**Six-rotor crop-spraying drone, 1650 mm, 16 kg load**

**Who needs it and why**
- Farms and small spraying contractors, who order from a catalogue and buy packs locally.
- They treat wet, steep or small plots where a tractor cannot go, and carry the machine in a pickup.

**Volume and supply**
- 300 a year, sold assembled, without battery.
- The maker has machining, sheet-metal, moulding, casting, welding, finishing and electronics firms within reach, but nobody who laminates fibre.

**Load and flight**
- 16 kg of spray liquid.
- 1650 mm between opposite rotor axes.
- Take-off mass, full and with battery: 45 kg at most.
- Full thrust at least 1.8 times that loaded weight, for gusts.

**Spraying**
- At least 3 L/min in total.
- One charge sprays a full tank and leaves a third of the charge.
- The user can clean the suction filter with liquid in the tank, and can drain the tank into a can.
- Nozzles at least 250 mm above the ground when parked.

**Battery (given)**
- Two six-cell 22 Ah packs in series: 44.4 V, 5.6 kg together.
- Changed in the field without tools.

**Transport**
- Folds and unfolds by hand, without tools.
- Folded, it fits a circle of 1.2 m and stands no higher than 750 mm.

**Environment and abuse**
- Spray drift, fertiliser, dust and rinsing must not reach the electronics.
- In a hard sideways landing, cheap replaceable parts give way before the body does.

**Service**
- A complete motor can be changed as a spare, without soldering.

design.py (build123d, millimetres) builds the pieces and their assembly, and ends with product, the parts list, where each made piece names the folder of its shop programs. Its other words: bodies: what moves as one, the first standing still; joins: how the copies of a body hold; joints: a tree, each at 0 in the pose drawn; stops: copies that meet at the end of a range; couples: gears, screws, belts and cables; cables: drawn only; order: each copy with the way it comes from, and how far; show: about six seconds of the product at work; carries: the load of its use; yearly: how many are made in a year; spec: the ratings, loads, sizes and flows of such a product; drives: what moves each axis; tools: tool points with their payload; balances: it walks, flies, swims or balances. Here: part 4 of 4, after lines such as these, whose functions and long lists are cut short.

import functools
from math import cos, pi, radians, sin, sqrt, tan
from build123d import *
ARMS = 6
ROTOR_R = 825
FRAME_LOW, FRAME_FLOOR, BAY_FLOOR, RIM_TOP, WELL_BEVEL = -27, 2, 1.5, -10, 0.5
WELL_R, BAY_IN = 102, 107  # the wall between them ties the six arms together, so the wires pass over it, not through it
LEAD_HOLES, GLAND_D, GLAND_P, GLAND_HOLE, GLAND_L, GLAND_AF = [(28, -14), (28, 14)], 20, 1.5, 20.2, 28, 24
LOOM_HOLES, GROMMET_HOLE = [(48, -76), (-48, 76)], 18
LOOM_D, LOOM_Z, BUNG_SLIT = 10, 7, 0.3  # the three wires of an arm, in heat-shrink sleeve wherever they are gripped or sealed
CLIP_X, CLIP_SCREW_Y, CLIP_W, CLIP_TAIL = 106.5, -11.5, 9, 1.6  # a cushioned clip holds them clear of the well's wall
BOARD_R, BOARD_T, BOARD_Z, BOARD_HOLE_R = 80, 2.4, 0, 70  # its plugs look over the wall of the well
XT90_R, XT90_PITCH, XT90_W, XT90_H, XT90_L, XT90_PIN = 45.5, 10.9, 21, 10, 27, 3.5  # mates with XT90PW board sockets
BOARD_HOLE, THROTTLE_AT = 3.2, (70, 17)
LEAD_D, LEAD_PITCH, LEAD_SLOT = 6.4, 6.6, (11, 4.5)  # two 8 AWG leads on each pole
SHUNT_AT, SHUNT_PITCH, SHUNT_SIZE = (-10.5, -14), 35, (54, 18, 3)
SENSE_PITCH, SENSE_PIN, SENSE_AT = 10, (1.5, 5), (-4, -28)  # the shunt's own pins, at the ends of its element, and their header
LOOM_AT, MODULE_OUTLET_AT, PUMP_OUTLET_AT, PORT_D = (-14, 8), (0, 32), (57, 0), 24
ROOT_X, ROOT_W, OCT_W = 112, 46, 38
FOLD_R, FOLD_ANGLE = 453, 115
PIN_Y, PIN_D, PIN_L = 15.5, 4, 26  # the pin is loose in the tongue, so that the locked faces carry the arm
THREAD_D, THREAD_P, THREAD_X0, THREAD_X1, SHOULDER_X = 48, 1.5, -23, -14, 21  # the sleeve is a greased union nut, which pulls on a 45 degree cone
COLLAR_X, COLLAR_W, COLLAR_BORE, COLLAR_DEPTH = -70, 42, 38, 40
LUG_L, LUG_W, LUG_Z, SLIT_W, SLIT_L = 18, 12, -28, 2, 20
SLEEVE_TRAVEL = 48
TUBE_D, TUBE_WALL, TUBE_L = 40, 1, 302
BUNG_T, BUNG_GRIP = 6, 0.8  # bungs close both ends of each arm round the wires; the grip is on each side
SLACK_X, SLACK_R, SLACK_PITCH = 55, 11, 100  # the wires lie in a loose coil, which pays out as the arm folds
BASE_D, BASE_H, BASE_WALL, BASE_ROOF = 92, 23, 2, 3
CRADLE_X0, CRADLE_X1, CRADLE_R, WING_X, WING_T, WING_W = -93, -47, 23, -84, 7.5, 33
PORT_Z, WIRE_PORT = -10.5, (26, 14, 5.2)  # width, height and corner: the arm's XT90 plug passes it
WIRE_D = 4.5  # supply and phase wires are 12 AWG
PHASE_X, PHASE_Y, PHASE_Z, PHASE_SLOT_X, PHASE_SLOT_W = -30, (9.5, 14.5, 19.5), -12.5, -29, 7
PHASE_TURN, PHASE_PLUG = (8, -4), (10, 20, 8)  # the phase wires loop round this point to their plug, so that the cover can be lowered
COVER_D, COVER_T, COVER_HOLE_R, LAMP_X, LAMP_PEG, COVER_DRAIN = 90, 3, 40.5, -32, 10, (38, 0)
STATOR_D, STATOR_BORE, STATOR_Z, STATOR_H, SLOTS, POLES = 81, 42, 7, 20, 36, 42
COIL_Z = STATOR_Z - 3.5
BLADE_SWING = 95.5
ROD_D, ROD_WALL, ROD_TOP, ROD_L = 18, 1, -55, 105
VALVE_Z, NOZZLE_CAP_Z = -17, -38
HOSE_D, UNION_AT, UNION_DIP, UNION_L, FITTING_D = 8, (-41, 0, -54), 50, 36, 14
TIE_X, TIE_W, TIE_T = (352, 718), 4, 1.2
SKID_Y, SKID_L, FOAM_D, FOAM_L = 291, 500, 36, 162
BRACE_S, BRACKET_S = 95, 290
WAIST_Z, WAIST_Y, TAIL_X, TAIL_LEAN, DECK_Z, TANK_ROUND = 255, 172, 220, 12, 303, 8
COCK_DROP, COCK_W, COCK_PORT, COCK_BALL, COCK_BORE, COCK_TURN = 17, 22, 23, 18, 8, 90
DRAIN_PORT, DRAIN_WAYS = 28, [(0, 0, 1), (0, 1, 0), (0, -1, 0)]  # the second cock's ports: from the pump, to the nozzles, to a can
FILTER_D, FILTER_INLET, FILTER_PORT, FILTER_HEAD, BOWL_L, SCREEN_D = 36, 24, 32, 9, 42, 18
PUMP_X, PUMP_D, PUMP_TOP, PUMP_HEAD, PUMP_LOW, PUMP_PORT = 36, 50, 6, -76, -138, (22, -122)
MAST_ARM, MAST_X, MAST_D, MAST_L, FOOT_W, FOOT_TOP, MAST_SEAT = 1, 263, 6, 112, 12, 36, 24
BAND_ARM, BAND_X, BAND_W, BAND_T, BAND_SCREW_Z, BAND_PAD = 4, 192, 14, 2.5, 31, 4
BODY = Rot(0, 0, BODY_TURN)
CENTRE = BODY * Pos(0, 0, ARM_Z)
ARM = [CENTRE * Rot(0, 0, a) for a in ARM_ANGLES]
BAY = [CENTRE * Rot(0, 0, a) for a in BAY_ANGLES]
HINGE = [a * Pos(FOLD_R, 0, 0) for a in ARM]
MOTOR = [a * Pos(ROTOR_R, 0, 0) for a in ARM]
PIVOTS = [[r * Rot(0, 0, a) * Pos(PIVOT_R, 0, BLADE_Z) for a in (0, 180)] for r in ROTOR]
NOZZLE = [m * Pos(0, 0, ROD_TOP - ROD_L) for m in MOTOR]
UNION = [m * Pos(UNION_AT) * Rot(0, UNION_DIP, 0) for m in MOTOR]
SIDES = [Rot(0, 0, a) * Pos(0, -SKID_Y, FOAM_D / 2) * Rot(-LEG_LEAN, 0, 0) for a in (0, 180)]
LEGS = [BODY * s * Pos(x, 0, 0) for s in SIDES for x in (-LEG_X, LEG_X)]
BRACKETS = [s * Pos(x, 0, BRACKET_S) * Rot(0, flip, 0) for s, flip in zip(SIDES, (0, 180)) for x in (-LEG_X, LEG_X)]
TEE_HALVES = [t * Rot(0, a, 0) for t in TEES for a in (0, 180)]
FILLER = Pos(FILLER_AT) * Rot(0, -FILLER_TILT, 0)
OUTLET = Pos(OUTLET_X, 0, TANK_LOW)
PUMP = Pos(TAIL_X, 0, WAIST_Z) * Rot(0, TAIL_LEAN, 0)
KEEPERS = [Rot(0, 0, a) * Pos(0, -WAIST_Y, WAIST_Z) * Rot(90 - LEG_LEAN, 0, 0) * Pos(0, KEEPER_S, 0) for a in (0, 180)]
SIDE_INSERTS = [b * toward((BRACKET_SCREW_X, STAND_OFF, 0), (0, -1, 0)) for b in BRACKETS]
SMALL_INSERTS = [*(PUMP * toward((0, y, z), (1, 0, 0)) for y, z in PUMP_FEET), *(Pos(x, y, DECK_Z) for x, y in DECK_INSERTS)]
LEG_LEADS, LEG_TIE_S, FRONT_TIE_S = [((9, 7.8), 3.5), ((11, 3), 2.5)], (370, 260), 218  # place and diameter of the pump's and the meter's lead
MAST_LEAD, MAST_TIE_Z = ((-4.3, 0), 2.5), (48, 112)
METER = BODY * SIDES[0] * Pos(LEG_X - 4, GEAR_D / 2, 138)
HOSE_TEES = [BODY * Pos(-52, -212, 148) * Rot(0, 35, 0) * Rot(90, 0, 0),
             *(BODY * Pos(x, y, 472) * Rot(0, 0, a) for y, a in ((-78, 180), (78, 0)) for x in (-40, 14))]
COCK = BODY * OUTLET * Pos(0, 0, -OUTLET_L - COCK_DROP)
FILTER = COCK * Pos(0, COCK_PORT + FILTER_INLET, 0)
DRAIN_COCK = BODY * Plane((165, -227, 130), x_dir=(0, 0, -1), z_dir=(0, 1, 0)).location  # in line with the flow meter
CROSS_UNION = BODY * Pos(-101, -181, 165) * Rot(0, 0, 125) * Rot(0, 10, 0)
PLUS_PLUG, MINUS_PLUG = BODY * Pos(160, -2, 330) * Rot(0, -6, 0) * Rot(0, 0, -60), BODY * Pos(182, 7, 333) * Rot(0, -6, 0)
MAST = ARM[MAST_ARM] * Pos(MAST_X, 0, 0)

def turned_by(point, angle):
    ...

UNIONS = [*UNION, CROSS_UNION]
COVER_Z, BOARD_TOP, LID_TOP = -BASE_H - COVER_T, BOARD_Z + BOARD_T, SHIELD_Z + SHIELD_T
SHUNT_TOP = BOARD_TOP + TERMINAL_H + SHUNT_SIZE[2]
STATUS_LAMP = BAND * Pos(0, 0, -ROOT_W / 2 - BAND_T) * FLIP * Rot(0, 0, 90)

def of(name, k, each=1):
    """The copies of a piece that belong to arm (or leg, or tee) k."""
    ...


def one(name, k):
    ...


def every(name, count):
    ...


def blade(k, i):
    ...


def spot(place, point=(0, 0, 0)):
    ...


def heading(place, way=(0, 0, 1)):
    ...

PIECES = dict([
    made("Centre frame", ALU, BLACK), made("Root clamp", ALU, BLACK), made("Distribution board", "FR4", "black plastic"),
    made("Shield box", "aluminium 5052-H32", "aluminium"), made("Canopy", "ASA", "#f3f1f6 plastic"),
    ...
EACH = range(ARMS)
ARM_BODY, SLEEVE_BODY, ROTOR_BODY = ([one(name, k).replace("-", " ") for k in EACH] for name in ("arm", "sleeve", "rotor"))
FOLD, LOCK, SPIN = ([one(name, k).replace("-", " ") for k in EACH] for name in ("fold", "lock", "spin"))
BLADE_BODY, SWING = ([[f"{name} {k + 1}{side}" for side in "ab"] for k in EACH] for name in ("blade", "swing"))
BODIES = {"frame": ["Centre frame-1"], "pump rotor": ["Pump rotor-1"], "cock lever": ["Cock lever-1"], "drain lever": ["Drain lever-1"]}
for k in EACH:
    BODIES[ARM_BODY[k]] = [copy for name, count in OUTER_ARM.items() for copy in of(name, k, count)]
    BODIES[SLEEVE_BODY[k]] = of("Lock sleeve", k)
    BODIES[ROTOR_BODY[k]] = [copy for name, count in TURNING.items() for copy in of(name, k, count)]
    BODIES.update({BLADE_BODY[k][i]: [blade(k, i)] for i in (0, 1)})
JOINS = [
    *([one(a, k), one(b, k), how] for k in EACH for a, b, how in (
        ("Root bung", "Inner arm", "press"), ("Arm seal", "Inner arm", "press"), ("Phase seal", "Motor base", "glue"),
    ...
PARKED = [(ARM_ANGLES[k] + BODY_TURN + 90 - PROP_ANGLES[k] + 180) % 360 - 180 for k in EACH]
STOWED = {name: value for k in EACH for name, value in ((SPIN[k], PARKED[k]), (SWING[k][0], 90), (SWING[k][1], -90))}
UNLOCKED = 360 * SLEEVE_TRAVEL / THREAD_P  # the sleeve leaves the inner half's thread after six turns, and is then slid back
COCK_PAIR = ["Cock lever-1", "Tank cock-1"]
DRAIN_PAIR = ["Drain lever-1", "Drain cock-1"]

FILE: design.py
JOINTS = [{"name": "pump", "type": "hinge", "on": "frame", "moves": "pump rotor", "at": spot(BODY * PUMP, (PUMP_X, 0, -35)), "axis": heading(BODY * PUMP)},
          {"name": "cock", "type": "hinge", "on": "frame", "moves": "cock lever", "at": spot(COCK), "axis": heading(COCK, (1, 0, 0)),
           "range": [-COCK_TURN, COCK_TURN], "holds_by": COCK_PAIR},
          {"name": "drain", "type": "hinge", "on": "frame", "moves": "drain lever", "at": spot(DRAIN_COCK), "axis": heading(DRAIN_COCK, (1, 0, 0)),
           "range": [0, COCK_TURN], "holds_by": DRAIN_PAIR}]
STOPS = [{"joint": "cock", "at": at, "between": COCK_PAIR} for at in (-COCK_TURN, COCK_TURN)]
STOPS += [{"joint": "drain", "at": at, "between": DRAIN_PAIR} for at in (0, COCK_TURN)]
for k in EACH:
    JOINTS += [
        {"name": FOLD[k], "type": "hinge", "on": "frame", "moves": ARM_BODY[k], "at": spot(HINGE[k], (0, PIN_Y, 0)), "axis": [0, 0, 1],
         "range": [0, FOLD_ANGLE], "after": {f"{LOCK[k]}.turn": UNLOCKED, **STOWED}},
        {"name": LOCK[k], "type": "turn-slide", "on": ARM_BODY[k], "moves": SLEEVE_BODY[k], "at": spot(HINGE[k]), "axis": heading(HINGE[k], (1, 0, 0)),
         "range": {"slide": [0, SLEEVE_TRAVEL], "turn": [0, UNLOCKED]}},
        {"name": SPIN[k], "type": "hinge", "on": ARM_BODY[k], "moves": ROTOR_BODY[k], "at": spot(MOTOR[k], (0, 0, STATOR_Z + STATOR_H / 2)), "axis": [0, 0, 1]},
        *({"name": SWING[k][i], "type": "hinge", "on": ROTOR_BODY[k], "moves": BLADE_BODY[k][i], "at": spot(PIVOTS[k][i]), "axis": [0, 0, 1],
           "range": [-BLADE_SWING, BLADE_SWING], "holds_by": [of("Blade washer", 2 * k + i, 2)[1], blade(k, i)]} for i in (0, 1))]
    STOPS += [{"joint": FOLD[k], "at": at, "between": [one("Outer hinge", k), one("Inner hinge", k)]} for at in (0, FOLD_ANGLE)]
    STOPS += [{"joint": SWING[k][i], "at": at, "between": [blade(k, i), one("Propeller hub", k)]} for i in (0, 1) for at in (-BLADE_SWING, BLADE_SWING)]


def way(place, *stops, body="frame"):
    """Points of a cable, each with its direction, given in the frame of place."""
    return [[body, spot(place, point), heading(place, direction)] for point, direction in stops]


def cable(d, finish, *stretches):
    return {"d": d, "finish": finish, "through": [point for stretch in stretches for point in stretch]}


X, Y, Z, _X, _Y, _Z = (1, 0, 0), (0, 1, 0), (0, 0, 1), (-1, 0, 0), (0, -1, 0), (0, 0, -1)
RED_WIRE, BLACK_WIRE, GREY_WIRE, HOSE = "#d8202a rubber", "black rubber", "grey rubber", "clear"
PORT = UNION_L / 2 - 10


def arm_wire(k, d, finish, start, lane, seat):
    """From the board through both halves of arm k to its speed controller; lane is its (y, z) at the fold, and seat its (y, z) in the bundle."""
    coil, root, end = [], (seat[0], LOOM_Z + seat[1]), (seat[0], PORT_Z + seat[1])
    for i in range(10):
        (y, z), along = turned_by((-SLACK_R, 0), 90 * i), turned_by((0, -2 * pi * SLACK_R), 90 * i)
        coil.append(((FOLD_R + SLACK_X + SLACK_PITCH * i / 4, y + seat[0], z + seat[1]), (SLACK_PITCH, *along) if 0 < i < 9 else X))
    return cable(d, finish, way(ARM[k], *start, ((CLIP_X - CLIP_W / 2, *root), X), ((ROOT_X + 2 * BUNG_T, *root), X), ((300, *lane), X), ((FOLD_R - 22, *lane), X)),
                 way(ARM[k], ((FOLD_R + 22, *lane), X), *coil, ((ROTOR_R - 65, *end), X), ((ROTOR_R - 22, *end), X), body=ARM_BODY[k]))


def heat_shrink(k):
    """Adhesive-lined sleeves make the three wires one round bundle: in the clip and the root bung, and in the tube bung and the port seal."""
    return [cable(LOOM_D, BLACK_WIRE, way(ARM[k], *(((x, 0, LOOM_Z), X) for x in (WELL_R - 4, ROOT_X + 2 * BUNG_T)))),
            cable(LOOM_D, BLACK_WIRE, way(MOTOR[k], *(((CRADLE_X1 + x, 0, PORT_Z), X) for x in (-3 * BUNG_T, 2 * BUNG_T)), body=ARM_BODY[k]))]


def sense_lead(side):
    """From one of the shunt's pins to its header; the two are twisted together."""
    (x, y), top, header = SHUNT_AT, SHUNT_TOP + SENSE_PIN[1], SENSE_AT[0] + side
    return cable(1.2, GREY_WIRE, way(CENTRE, ((x + side * SENSE_PITCH / 2, y, top), Z), ((x + 3.5 + 3 * side, y - 7, top + 7), _Y), ((header, SENSE_AT[1], top - 2), _Z),
                                     ((header, SENSE_AT[1], BOARD_TOP + 7), _Z)))


def loom_sleeve(k):
    """Braid over the three wires where they cross the fold: it takes the rubbing, and is stiff enough to push them back into the tube."""
    return cable(12, "black fabric", way(HINGE[k], ((-22, -4.5, 0.6), X)), way(HINGE[k], ((22, -4.5, 0.6), X), ((SLACK_X, -SLACK_R, -0.5), X), body=ARM_BODY[k]))


def phase_wire(k, y):
    """From the coils down through the base's roof, and in a loop over the speed controller to the plug."""
    (x, middle), bend = PHASE_TURN, COIL_Z - PHASE_Z
    return cable(WIRE_D, BLACK_WIRE, way(MOTOR[k], ((PHASE_X, y, COIL_Z), _Z), ((PHASE_X + bend, y, PHASE_Z), X), ((x, y, PHASE_Z), X),
                                         ((x + y - middle, middle, PHASE_Z), _Y), ((x, 2 * middle - y, PHASE_Z), _X), body=ARM_BODY[k]))


def battery_lead(finish, hole, plug, side):
    """One of the two leads of a pole, from the board through its gland to its plug."""
    (x, y), off = hole, side * LEAD_PITCH / 2
    return cable(LEAD_D, finish, way(CENTRE, ((x + off, y, BOARD_Z), _Z), ((x + off, y, FRAME_LOW - GLAND_L), _Z), ((x + 45, y, off - 84), (1, 0, -0.1)),
                                     ((132 + y / 2, y / 2 + off, -106), (1, 0, -1))), way(plug, ((off, 0, 12), _Z), ((off, 0, 0), _Z)))


def down_the_leg(tied, bow):
    """A lead's way from under the centre: through both ties, and in a bow round the tank's bracket between them."""
    upper, lower = LEG_TIE_S
    return way(LEGS[1], ((*bow, upper + 70), _Z), ((*tied, upper), _Z), ((*bow, BRACKET_S - 3), _Z), ((*tied, lower), _Z))


def arm_hose(k, *feed):
    """From a tee under the centre, along arm k, to its union."""
    return cable(HOSE_D, HOSE, *feed, way(ARM[k], ((TIE_X[0], 0, -OCT_W / 2 - 4.3), (1, 0, -0.1)), ((FOLD_R + COLLAR_X, 0, LUG_Z - 4.5), (1, 0, -0.2))),
                 way(ARM[k], ((520, 0, -45), X), ((TIE_X[1], 0, -TUBE_D / 2 - 4.3), (1, 0, -0.05)), ((ROTOR_R + CRADLE_X0, 0, -CRADLE_R - 4.2), (1, 0, -0.15)),
                     body=ARM_BODY[k]),
                 way(UNION[k], ((-UNION_L / 2 - 4, 0, 0), X), ((-PORT, 0, 0), X), body=ARM_BODY[k]))


def out_of(tee, port):
    return way(tee, (Vector(port) * PORT, port), (Vector(port) * (UNION_L / 2 + 4), port))


def into(tee, port):
    return way(tee, (Vector(port) * (UNION_L / 2 + 4), -Vector(port)), (Vector(port) * PORT, -Vector(port)))


def under_root(k):
    return way(ARM[k], ((215, 0, -37), (1, 0, 0.1)))


MAIN_TEE, NEAR_FRONT, NEAR_REAR, FAR_FRONT, FAR_REAR = HOSE_TEES
# Tank, outlet, cock, suction strainer, pump, drain cock, flow meter, five tees, six nozzles with tip strainers: 3.5 L/min at 3 bar.
# The tank's cock shuts it while the strainer is opened, or empties it through its barb when the machine is raised.
# The drain cock turns the pump's flow into a loose hose, which is pushed into its free port and leads to a can.
# Air enters by the cap's valve, and the nozzles' diaphragms shut when the pump stops.
HOSES = [
    cable(HOSE_D, HOSE, way(FILTER, ((0, FILTER_PORT - 12, 0), Y), ((0, FILTER_PORT + 4, 0), Y)), way(BODY, ((165, 112, 108), (1, -0.1, 0.25))),
          way(BODY * PUMP, ((PUMP_PORT[0], 44, PUMP_PORT[1]), _Y), ((PUMP_PORT[0], 28, PUMP_PORT[1]), _Y))),
    cable(HOSE_D, HOSE, way(BODY * PUMP, ((PUMP_PORT[0], -28, PUMP_PORT[1]), _Y), ((PUMP_PORT[0], -44, PUMP_PORT[1]), _Y)),
          way(DRAIN_COCK, ((0, 0, DRAIN_PORT + 4), _Z), ((0, 0, DRAIN_PORT - 12), _Z))),
    cable(HOSE_D, HOSE, way(DRAIN_COCK, ((0, DRAIN_PORT - 12, 0), Y), ((0, DRAIN_PORT + 4, 0), Y)), way(METER, ((31, 12, -11), _X), ((20, 12, -11), _X))),
    cable(HOSE_D, HOSE, way(METER, ((-20, 12, -11), _X), ((-31, 12, -11), _X)), into(MAIN_TEE, X)),
    cable(HOSE_D, HOSE, out_of(MAIN_TEE, Y), way(BODY, ((-36, -186, 255), (0, 0.3, 1)), ((-38, -146, 410), (0, 0.2, 1))), into(NEAR_FRONT, Y)),
    cable(HOSE_D, HOSE, out_of(MAIN_TEE, _X), into(CROSS_UNION, _X)),
    cable(HOSE_D, HOSE, out_of(CROSS_UNION, X),
          way(BODY, ((-122, -110, 148), (0.1, 1, -0.15)), ((-90, 0, 138), Y), ((-55, 160, 165), (0.2, 0.6, 1)), ((-40, 184, 255), Z),
              ((-40, 146, 410), (0, -0.2, 1))), into(FAR_FRONT, Y)),
    cable(HOSE_D, HOSE, way(NEAR_FRONT, ((-PORT, 0, 0), _X)), way(NEAR_REAR, ((PORT, 0, 0), _X))),
    cable(HOSE_D, HOSE, way(FAR_FRONT, ((PORT, 0, 0), X)), way(FAR_REAR, ((-PORT, 0, 0), X))),
    arm_hose(0, out_of(FAR_REAR, X), under_root(0)), arm_hose(1, out_of(FAR_REAR, Y), under_root(1)), arm_hose(2, out_of(FAR_FRONT, _X), under_root(2)),
    arm_hose(3, out_of(NEAR_FRONT, X), under_root(3)), arm_hose(4, out_of(NEAR_REAR, Y), way(ARM[4], ((200, 22, -38), X))),
    arm_hose(5, out_of(NEAR_REAR, _X), way(BODY, ((108, -112, 470), (1, -0.9, 0)))),
    *(cable(HOSE_D, HOSE, way(UNION[k], ((PORT, 0, 0), X), ((UNION_L / 2 + 4, 0, 0), X), body=ARM_BODY[k]),
            way(MOTOR[k], ((0, 0, -128), _Z), ((0, 0, ROD_TOP - ROD_L + 3), _Z), body=ARM_BODY[k])) for k in EACH),
]

# Supply rails, sources and loads:
#   44.4 V from two six-cell 22 Ah 25C packs in series on the deck (sold apart): 110 A hovering, 180 A at the drives' rated torque, 360 A at their peak.
#     Plus and minus plug (200 A, 400 A for 30 s), two 8 AWG leads on each, two glands, distribution board. The leads are soldered on the bench;
#     their bullets pass the glands and then snap into the plugs' housings. No fuse lies in this path, so that none can stop the rotors in flight.
#     A 0.1 milliohm shunt in the plus path is bolted down under conical washers, whose 0.25 of travel outlasts the copper's settling.
#     Its amplifier on the board reads the shunt's own sense pins, through a lead that carries no load, and gives the flight controller 7.5 mV an ampere:
#     after 20 s over 200 A it eases the climb, and it lands when the cells run low.
#     Six XT90 sockets, 18 A each hovering and 60 A at most: a red and a black 12 AWG wire through each arm to its 80 A speed controller,
#     three 12 AWG phase wires (28 A hovering, 60 A at most) from its keyed socket to the stator, and a lead to the arm lamp.
#     Each motor is a spare with its wires and plugs on. The plugs pass the base's port, which is then sealed, the tube, the fold and the inner arm;
#     only then are the bungs slipped over the wires by their slits and pushed home. A clip on the frame takes the pull of the fold.
#     Pump outlet, fused 5 A: one lead with the pump's speed signal, down the near rear leg. Power module outlet, fused 2 A.
#   5 V, 3 A, from the power module: flight controller, and from that the receiver, antenna, status lamp and flow meter.
#   Signals: one loom between flight controller and board (six throttles, pump speed, current), and a throttle lead from there through each arm.
#   Against spray, the canopy squeezes foam all round the frame and each arm, bungs close the arms, and each pod's port and phase slot are sealed.
#     Only the weep holes in the floors stay open.
#   There are no brakes, encoders or stop button: the radio disarms the motors, and the plus plug isolates them.
WIRES = [
    *(arm_wire(k, WIRE_D, finish, [((XT90_R + XT90_L + 10, s * XT90_PITCH / 2, BOARD_TOP + XT90_H / 2), X)], (2.5 * s - 5, -1), (2.3 * s, -1.1)) for k in EACH
      for s, finish in ((-1, RED_WIRE), (1, BLACK_WIRE))),
    *(arm_wire(k, 3, GREY_WIRE, [((*THROTTLE_AT, BOARD_TOP + 7), X), ((87, 10, LOOM_Z + 4), (1, -1, 0))], (-3, 4), (0, 2.5)) for k in EACH),
    *(sleeve for k in EACH for sleeve in heat_shrink(k)),
    *(sense_lead(side) for side in (-1, 1)),
    *(loom_sleeve(k) for k in EACH),
    *(phase_wire(k, y) for k in EACH for y in PHASE_Y),
    *(cable(1.2, GREY_WIRE, way(MOTOR[k], ((-22, -4, -18), _X), ((LAMP_X, 0, -BASE_H), _Z), body=ARM_BODY[k])) for k in EACH),
    *(battery_lead(finish, hole, plug, side) for finish, hole, plug in zip((RED_WIRE, BLACK_WIRE), LEAD_HOLES, (PLUS_PLUG, MINUS_PLUG)) for side in (-1, 1)),
    cable(4, GREY_WIRE, way(CENTRE, ((*LOOM_AT, BOARD_TOP), Z), ((*LOOM_AT, LID_TOP - 3), Z), ((13, 0, LID_TOP + 10), X))),
    cable(3, RED_WIRE, way(CENTRE, ((*MODULE_OUTLET_AT, BOARD_TOP), Z), ((*MODULE_OUTLET_AT, LID_TOP), Z), ((-20, 34, LID_TOP + 12), _X),
                           ((-46, 48, LID_TOP + 9), Y), ((-23.5, 66.5, LID_TOP + 7), X))),
    cable(3, GREY_WIRE, way(CENTRE, ((23.5, 55.5, LID_TOP + 7), X), ((37, 44, LID_TOP + 9), _Y), ((37, 33, LID_TOP + 9), _Y))),
    cable(2.5, GREY_WIRE, way(CENTRE, ((20, -63.5, LID_TOP + 6.5), X), ((37, -47, LID_TOP + 9), Y), ((37, -33, LID_TOP + 9), Y))),
    cable(3.5, BLACK_WIRE, way(CENTRE, ((*PUMP_OUTLET_AT, BOARD_TOP), Z), ((*PUMP_OUTLET_AT, BOARD_TOP + 16.5), Z), ((56, -13, BOARD_TOP + 28.5), _Y),
                               ((52, -48, BOARD_TOP + 20), (-0.1, -1, -0.6)), ((48, -73, BOARD_Z - 8), (0, -0.1, -1)), ((48, -73, FRAME_LOW - 4), _Z)),
          down_the_leg(LEG_LEADS[0][0], (15, 9)), way(BODY, ((102, -180, 226), (0.8, 0.4, -1)), ((142, -160, 178), (1, 0.7, -0.4)), ((196, -98, 165), (0.8, 1, 0))),
          way(BODY * PUMP, ((PUMP_X - 8, -PUMP_D / 2, PUMP_HEAD - 8), Y))),
    cable(2.5, BLACK_WIRE, way(CENTRE, ((48, -33, LID_TOP + 7.5), _Y), ((46, -68, LID_TOP + 7), _Y), ((45, -80, LID_TOP - 17), _Z),
                               ((45, -79, FRAME_LOW - 1), _Z), ((36, -100, FRAME_LOW - 7), (-0.4, -1, 0))),
          way(STATUS_LAMP, ((26, 0, 8), _X), ((10, 0, 8), _X))),
    cable(2.5, BLACK_WIRE, way(CENTRE, ((50.5, -33, LID_TOP + 10), _Y), ((51, -66, LID_TOP + 7), _Y), ((51, -78, LID_TOP - 17), _Z),
                               ((51, -78, FRAME_LOW - 4), _Z)),
          down_the_leg(LEG_LEADS[1][0], (20, 4)), way(LEGS[1], ((8, 13, 195), (-0.1, 0.1, -1))), way(METER, ((0, 11, 17), _Z))),
    cable(2.5, BLACK_WIRE, way(CENTRE, ((26, 33, LID_TOP + 9), Y), ((20, 46, LID_TOP + 20), (-1, 0.6, 0.1)), ((-36, 70, LID_TOP + 15), (-1, 0.6, -0.6)),
                               ((*LOOM_HOLES[1], LID_TOP - 17), _Z), ((*LOOM_HOLES[1], FRAME_LOW + 4), _Z), ((-42, 90, FRAME_LOW - 6), (0.5, 1, 0)),
                               ((-28, 170, FRAME_LOW - 4), Y)),
          way(MAST, ((-55, 27, -14), (1, -0.1, 0.6)), ((-22, 17, 22), (0.8, -0.8, 0.7)), *(((*MAST_LEAD[0], z), Z) for z in MAST_TIE_Z),
              ((-18, 0, MAST_SEAT + MAST_L + 3), Z))),
]


def put(copies, side=Z, travel=30, place=None, **more):
    return {"put": [copies] if isinstance(copies, str) else copies, "from": heading(place, side) if place else list(side), "travel": travel, **more}


def group(name, steps, side=Z, travel=30, place=None):
    return [{"group": name, "steps": steps}, put("@" + name, side, travel, place)]


def motor_steps(k):
    rings = list(zip(of("Bearing outer ring", k, 2), of("Bearing inner ring", k, 2)))
    return [
        {"put": of("Stator carrier", k)}, put(list(rings[0]), _Z, 12), put(of("Bearing spacer", k)), put(list(rings[1]), Z, 10), put(of("Stator pin", k), _X, 10, ARM[k]),
        put(of("Stator", k)), put(of("Motor base", k), _Z, 10), put(of("Pod pin", k, 2)[0], _Z, 10), put(of("Carrier screw", k, 3), _Z),
        {"put": of("Phase seal", k), "in_place": "poured"},
        *group(f"bell {k + 1}", [{"put": of("Bell cap", k)}, put(of("Motor shaft", k), Z, 45), put(of("Flux ring", k), _Z, 10),
                                 put(of("Magnet ring", k), _Z)], Z, 40),
        put(of("Shaft washer", k), _Z), put(of("Shaft screw", k), _Z, 35),
        *group(f"cover {k + 1}", [{"put": of("Base cover", k)}, put(of("Thermal pad", k)), put(of("Speed controller", k)), put(of("Arm lamp", k), _Z, 10),
                                  put(of("Phase plug", k), X, 10, ARM[k])], _Z, 20),
        put(of("Cover screw", k, 4), _Z, 12), put(of("Port seal", k), _X, 55, ARM[k])]


def rod_steps(k):
    return [put(of("Rod socket", k), _Z), put(of("Socket screw", k, 2), _Z, 55), put(of("Drop rod", k), _Z), put(of("Rod screw", k), _Y, 10, MOTOR[k]),
            put(of("Rod clamp", k), _Z, 12), put([one(name, k) for name in ("Nozzle body", "Valve cap", "Nozzle cap", "Nozzle tip")], _Z, 20)]


def arm_steps(k):
    """Each arm is built and wired on the bench."""
    arm, out = ARM[k], heading(ARM[k], X)
    extras = {MAST_ARM: [put("Mast foot-1", out, 170), put("Foot screw-1", Z, 15)],
              BAND_ARM: [put("Lamp band-1", out, 240), put("Band screw-1", Y, 15, arm), put("Band side screw-1", Y, 10, arm), put("Status lamp-1", _Z, 10)]}
    return [{"put": of("Inner arm", k)}, put(of("Arm seal", k), out, 250), *extras.get(k, []), put(of("Inner hinge", k), out, 45),
            put(of("Pinch screw", k, 2), _Y, 30, arm), *(put(screw, side, 10, arm) for screw, side in zip(of("Collar screw", k, 2), (_Y, Y))),
            put(of("Sleeve ring", k), out, 30), put(of("Outer hinge", k), out, 15), put(of("Hinge pin", k), Z, 40), put(of("Arm tube", k), out, 45),
            put(of("Tube rivet", k), Z, 10), put(of("Lock sleeve", k), out, 355), put(of("Tube bung", k), out, 10),
            *group(f"motor {k + 1}", motor_steps(k), _Z, 30), put(of("Clamp cap", k)), put(of("Pod pin", k, 2)[1], Z, 10), put(of("Clamp screw", k, 4), Z, 35), *rod_steps(k),
            put(of("Root bung", k), _X, 10, arm)]


def tee_steps(t):
    halves = [(TEE_HALVES[2 * t + i], 2 * t + i) for i in (0, 1)]
    return [*(put(one("Tee half", i), Z, 15, place) for place, i in halves), *(put(one("Tee screw", i), Z, 20, place) for place, i in halves)]


def hose_fitting(name, collars):
    return put([name, *collars], _Z, 8)


TANK_STEPS = [  # the inserts are in the tank as it leaves its mould
    {"put": ["Tank-1"]}, put("Filler neck-1", Z, 10, BODY * FILLER), put("Outlet boss-1", _Z, 10),
    *(put(one("Strap keeper", i), Z, 10, BODY * place) for i, place in enumerate(KEEPERS)),
    *(put(one(name, i), Z, 15, BODY * place) for name, places in (("Side insert", SIDE_INSERTS), ("Small insert", SMALL_INSERTS))
      for i, place in enumerate(places)),
    *group("cock", [{"put": COCK_PAIR}, put(["Filter head-1", "Filter screen-1", "Filter bowl-1"], Y, 15, COCK)], _Z, 15),
    put(every("Hook tape", 2), Z, 10), {"put": ["Battery strap-1"], "in_place": "threaded"}, put("Strap buckle-1", _Z, 10),
    put(["Pump body-1", "Pump rotor-1", "Pump cover-1", "Pump lid-1"], X, 10, BODY * PUMP),
    put(every("Pump washer", 4), X, 60, BODY * PUMP), put(every("Pump screw", 4), X, 60, BODY * PUMP),
    put("Strainer-1", Z, 70, BODY * FILLER),
    *group("cap", [{"put": ["Filler cap-1"]}, put("Vent valve-1", _Z, 20, BODY * FILLER), put("Cap gasket-1", _Z, 25, BODY * FILLER)], Z, 25, BODY * FILLER)]
ORDER = [
    {"put": ["Centre frame-1"]}, put(every("Grommet", 2)), put(every("Gland nut", 2), Z, 10), put(every("Lead gland", 2), _Z, 12), put(every("Leg socket", 4), _Z, 10),
    put(every("Leg socket screw", 8), Z, 40), put(every("Root pin", ARMS), Z, 35),
    *group("board", [{"put": ["Distribution board-1"]}, put(every("Arm socket", ARMS) + every("Shunt terminal", 2), Z, 10)]),
    put(every("Standoff", ARMS), Z, 20),
    put("Current shunt-1", Z, 10), put(every("Shunt washer", 2), Z, 10), put(every("Conical washer", 2), Z, 10), put(every("Shunt screw", 2), Z, 20),
    *(step for i, leg in enumerate(LEGS) for step in (put(one("Leg", i), _Z, 50, leg), put(one("Leg bolt", i), X, 40, leg), put(one("Leg nut", i), _X, 12, leg),
                                                     put(one("Tank bracket", i), _Z, 300, leg), put(of("Bracket screw", i, 2), X, 15, BODY * BRACKETS[i]))),
    *group("tank", TANK_STEPS, _Z, 420), *(put(one("Tank screw", i), Z, 45, BODY * place) for i, place in enumerate(SIDE_INSERTS)),
    *(step for i, side in enumerate(SIDES) for step in (put(one("Leg brace", i), _Y, 30, BODY * side), *tee_steps(4 + 2 * i), *tee_steps(5 + 2 * i))),
    put("Cross tube-1", _Z), *tee_steps(8), *tee_steps(9), put(every("Skid", 2), _Z), *(step for t in range(4) for step in tee_steps(t)),
    *(put(one("Skid cushion", i), X if i % 2 else _X, FOAM_L + 5, LEGS[i]) for i in range(4)),
    *(step for k in EACH for step in group(f"wired arm {k + 1}", arm_steps(k), Z, 40)), put(every("Root clamp", 2 * ARMS), Z, 10),
    put(every("Root screw", 4 * ARMS), Z, 45), *(put(one("Arm plug", k), X, 11, ARM[k]) for k in EACH), put(every("Wire clip", ARMS), Z, 35),
    put(every("Clip screw", ARMS), Z, 35), *(put(one("Rim seal", k), X, 10, BAY[k]) for k in EACH),
    put("Shield box-1"), put(["Shield grommet-1", "Grommet-3"], Z, 10), put(every("Shield screw", ARMS), Z, 10),
    put(["Flight controller-1", "Power module-1", "Receiver-1"], Z, 10),
    put("Mast-1", Z, 15), put("Antenna seat-1", Z, 15), put("Antenna-1", Z, 10), put("Flow meter-1", Y, 20, METER),
    {"put": ["Meter tie-1", "Front tie-1", *every("Leg tie", 2), *every("Mast tie", 2)], "in_place": "tied"},
    *(hose_fitting(one("Hose union", i), of("Release collar", i, 2)) for i in range(len(UNIONS))),
    *(hose_fitting(one("Hose tee", i), [one("Release collar", 2 * len(UNIONS) + 3 * i + j) for j in range(3)]) for i in range(len(HOSE_TEES))),
    put(DRAIN_PAIR, _Z, 8),
    {"put": every("Inner tie", ARMS) + every("Outer tie", ARMS), "in_place": "tied"}, put(["Plus plug-1", "Minus plug-1"], X, 60, BODY),
    put("Canopy-1", Z, 70), *(put(one("Canopy screw", k), X, 12, BAY[k]) for k in EACH),
    put(every("Propeller hub", ARMS), Z, 10), put(every("Hub screw", 4 * ARMS), Z, 35), put(every("Wave washer", 2 * ARMS), Z, 15),
    put(every("Blade washer", 4 * ARMS)[0::2], Z, 15),
    put([blade(k, i) for k in EACH for i in (0, 1)], Z, 15), put(every("Blade washer", 4 * ARMS)[1::2], Z, 10), put(every("Hub plate", ARMS), Z, 10),
    put(every("Blade bolt", 2 * ARMS), Z, 30),
]

TURNS = [(1 if k % 2 else -1) * 4 * 360 for k in EACH]
product = {
    "name": "Spraying hexacopter, 1650 mm, 16 kg",
    "yearly": 300,
    "pieces": PIECES,
    "bodies": BODIES,
    "joins": JOINS,
    "joints": JOINTS,
    "stops": STOPS,
    # Each sleeve turns and slides on its outer arm, and its thread runs on the inner half.
    "couples": [{"follows": f"{LOCK[k]}.slide", "drive": f"{LOCK[k]}.turn", "ratio": THREAD_P / 360,
                 "between": [one("Lock sleeve", k), one("Inner hinge", k)]} for k in EACH],
    # The motors give 0.095 N m/A, at 30 and 60 A. A rotor lifts 64 N at 2600 rpm and 2.6 N m, and 140 N at the peak.
    "drives": [*({"joint": SPIN[k], "by": [one("Stator", k), one("Magnet ring", k)], "rated": 2.9, "peak": 5.7, "speed": 23400} for k in EACH),
               {"joint": "pump", "by": ["Pump body-1", "Pump rotor-1"], "rated": 0.15, "peak": 0.3, "speed": 18000}],
    "tools": [{"on": "Tank-1", "at": spot(BODY, (0, 0, WAIST_Z)), "payload_kg": 16}],
    "balances": True,  # it flies
    "cables": [*HOSES, *WIRES],
    "order": ORDER,
    "show": [{"move": {**dict(zip(SPIN, TURNS)), "pump": 3600}, "seconds": 3, "steady": True},
             {"move": {SPIN[k]: TURNS[k] + PARKED[k] for k in EACH}, "seconds": 0.5},
             {"move": {**{name: STOWED[name] for pair in SWING for name in pair}, **{f"{name}.turn": UNLOCKED for name in LOCK}}, "seconds": 1.2},
             {"move": {name: FOLD_ANGLE for name in FOLD}, "seconds": 1.8}],
    "carries": [{"on": ["Tank-1"], "newtons": 215}],  # a brimful tank, 16.3 kg, and a 5.6 kg battery: 40 kg at take-off, and 2.7 N m on each rotor
    "spec": {"grams": 15400,
             "volts": 44.4, "watts": 4700,
             "loads": [{"on": "Motor base-1", "newtons": 145, "way": Z, "at": spot(MOTOR[0])}],  # full thrust
             "flows": [{"of": "water", "bar": 0.03, "in": spot(BODY * OUTLET, (0, 0, 20)), "out": spot(FILTER, (0, FILTER_PORT - 5, 0)), "bore": 6,
                        "open": {"cock": 0}, "shut": {"cock": -COCK_TURN}},
                       {"of": "water", "bar": 0.03, "in": spot(BODY * OUTLET, (0, 0, 20)), "out": spot(COCK, (0, -COCK_PORT, 0)), "bore": 6,
                        "open": {"cock": COCK_TURN}, "shut": {"cock": 0}},
                       {"of": "water", "bar": 3, "in": spot(NOZZLE[0], (0, 0, 10)), "out": spot(NOZZLE[0], (0, 0, NOZZLE_CAP_Z - 26)), "bore": 1}]},
}
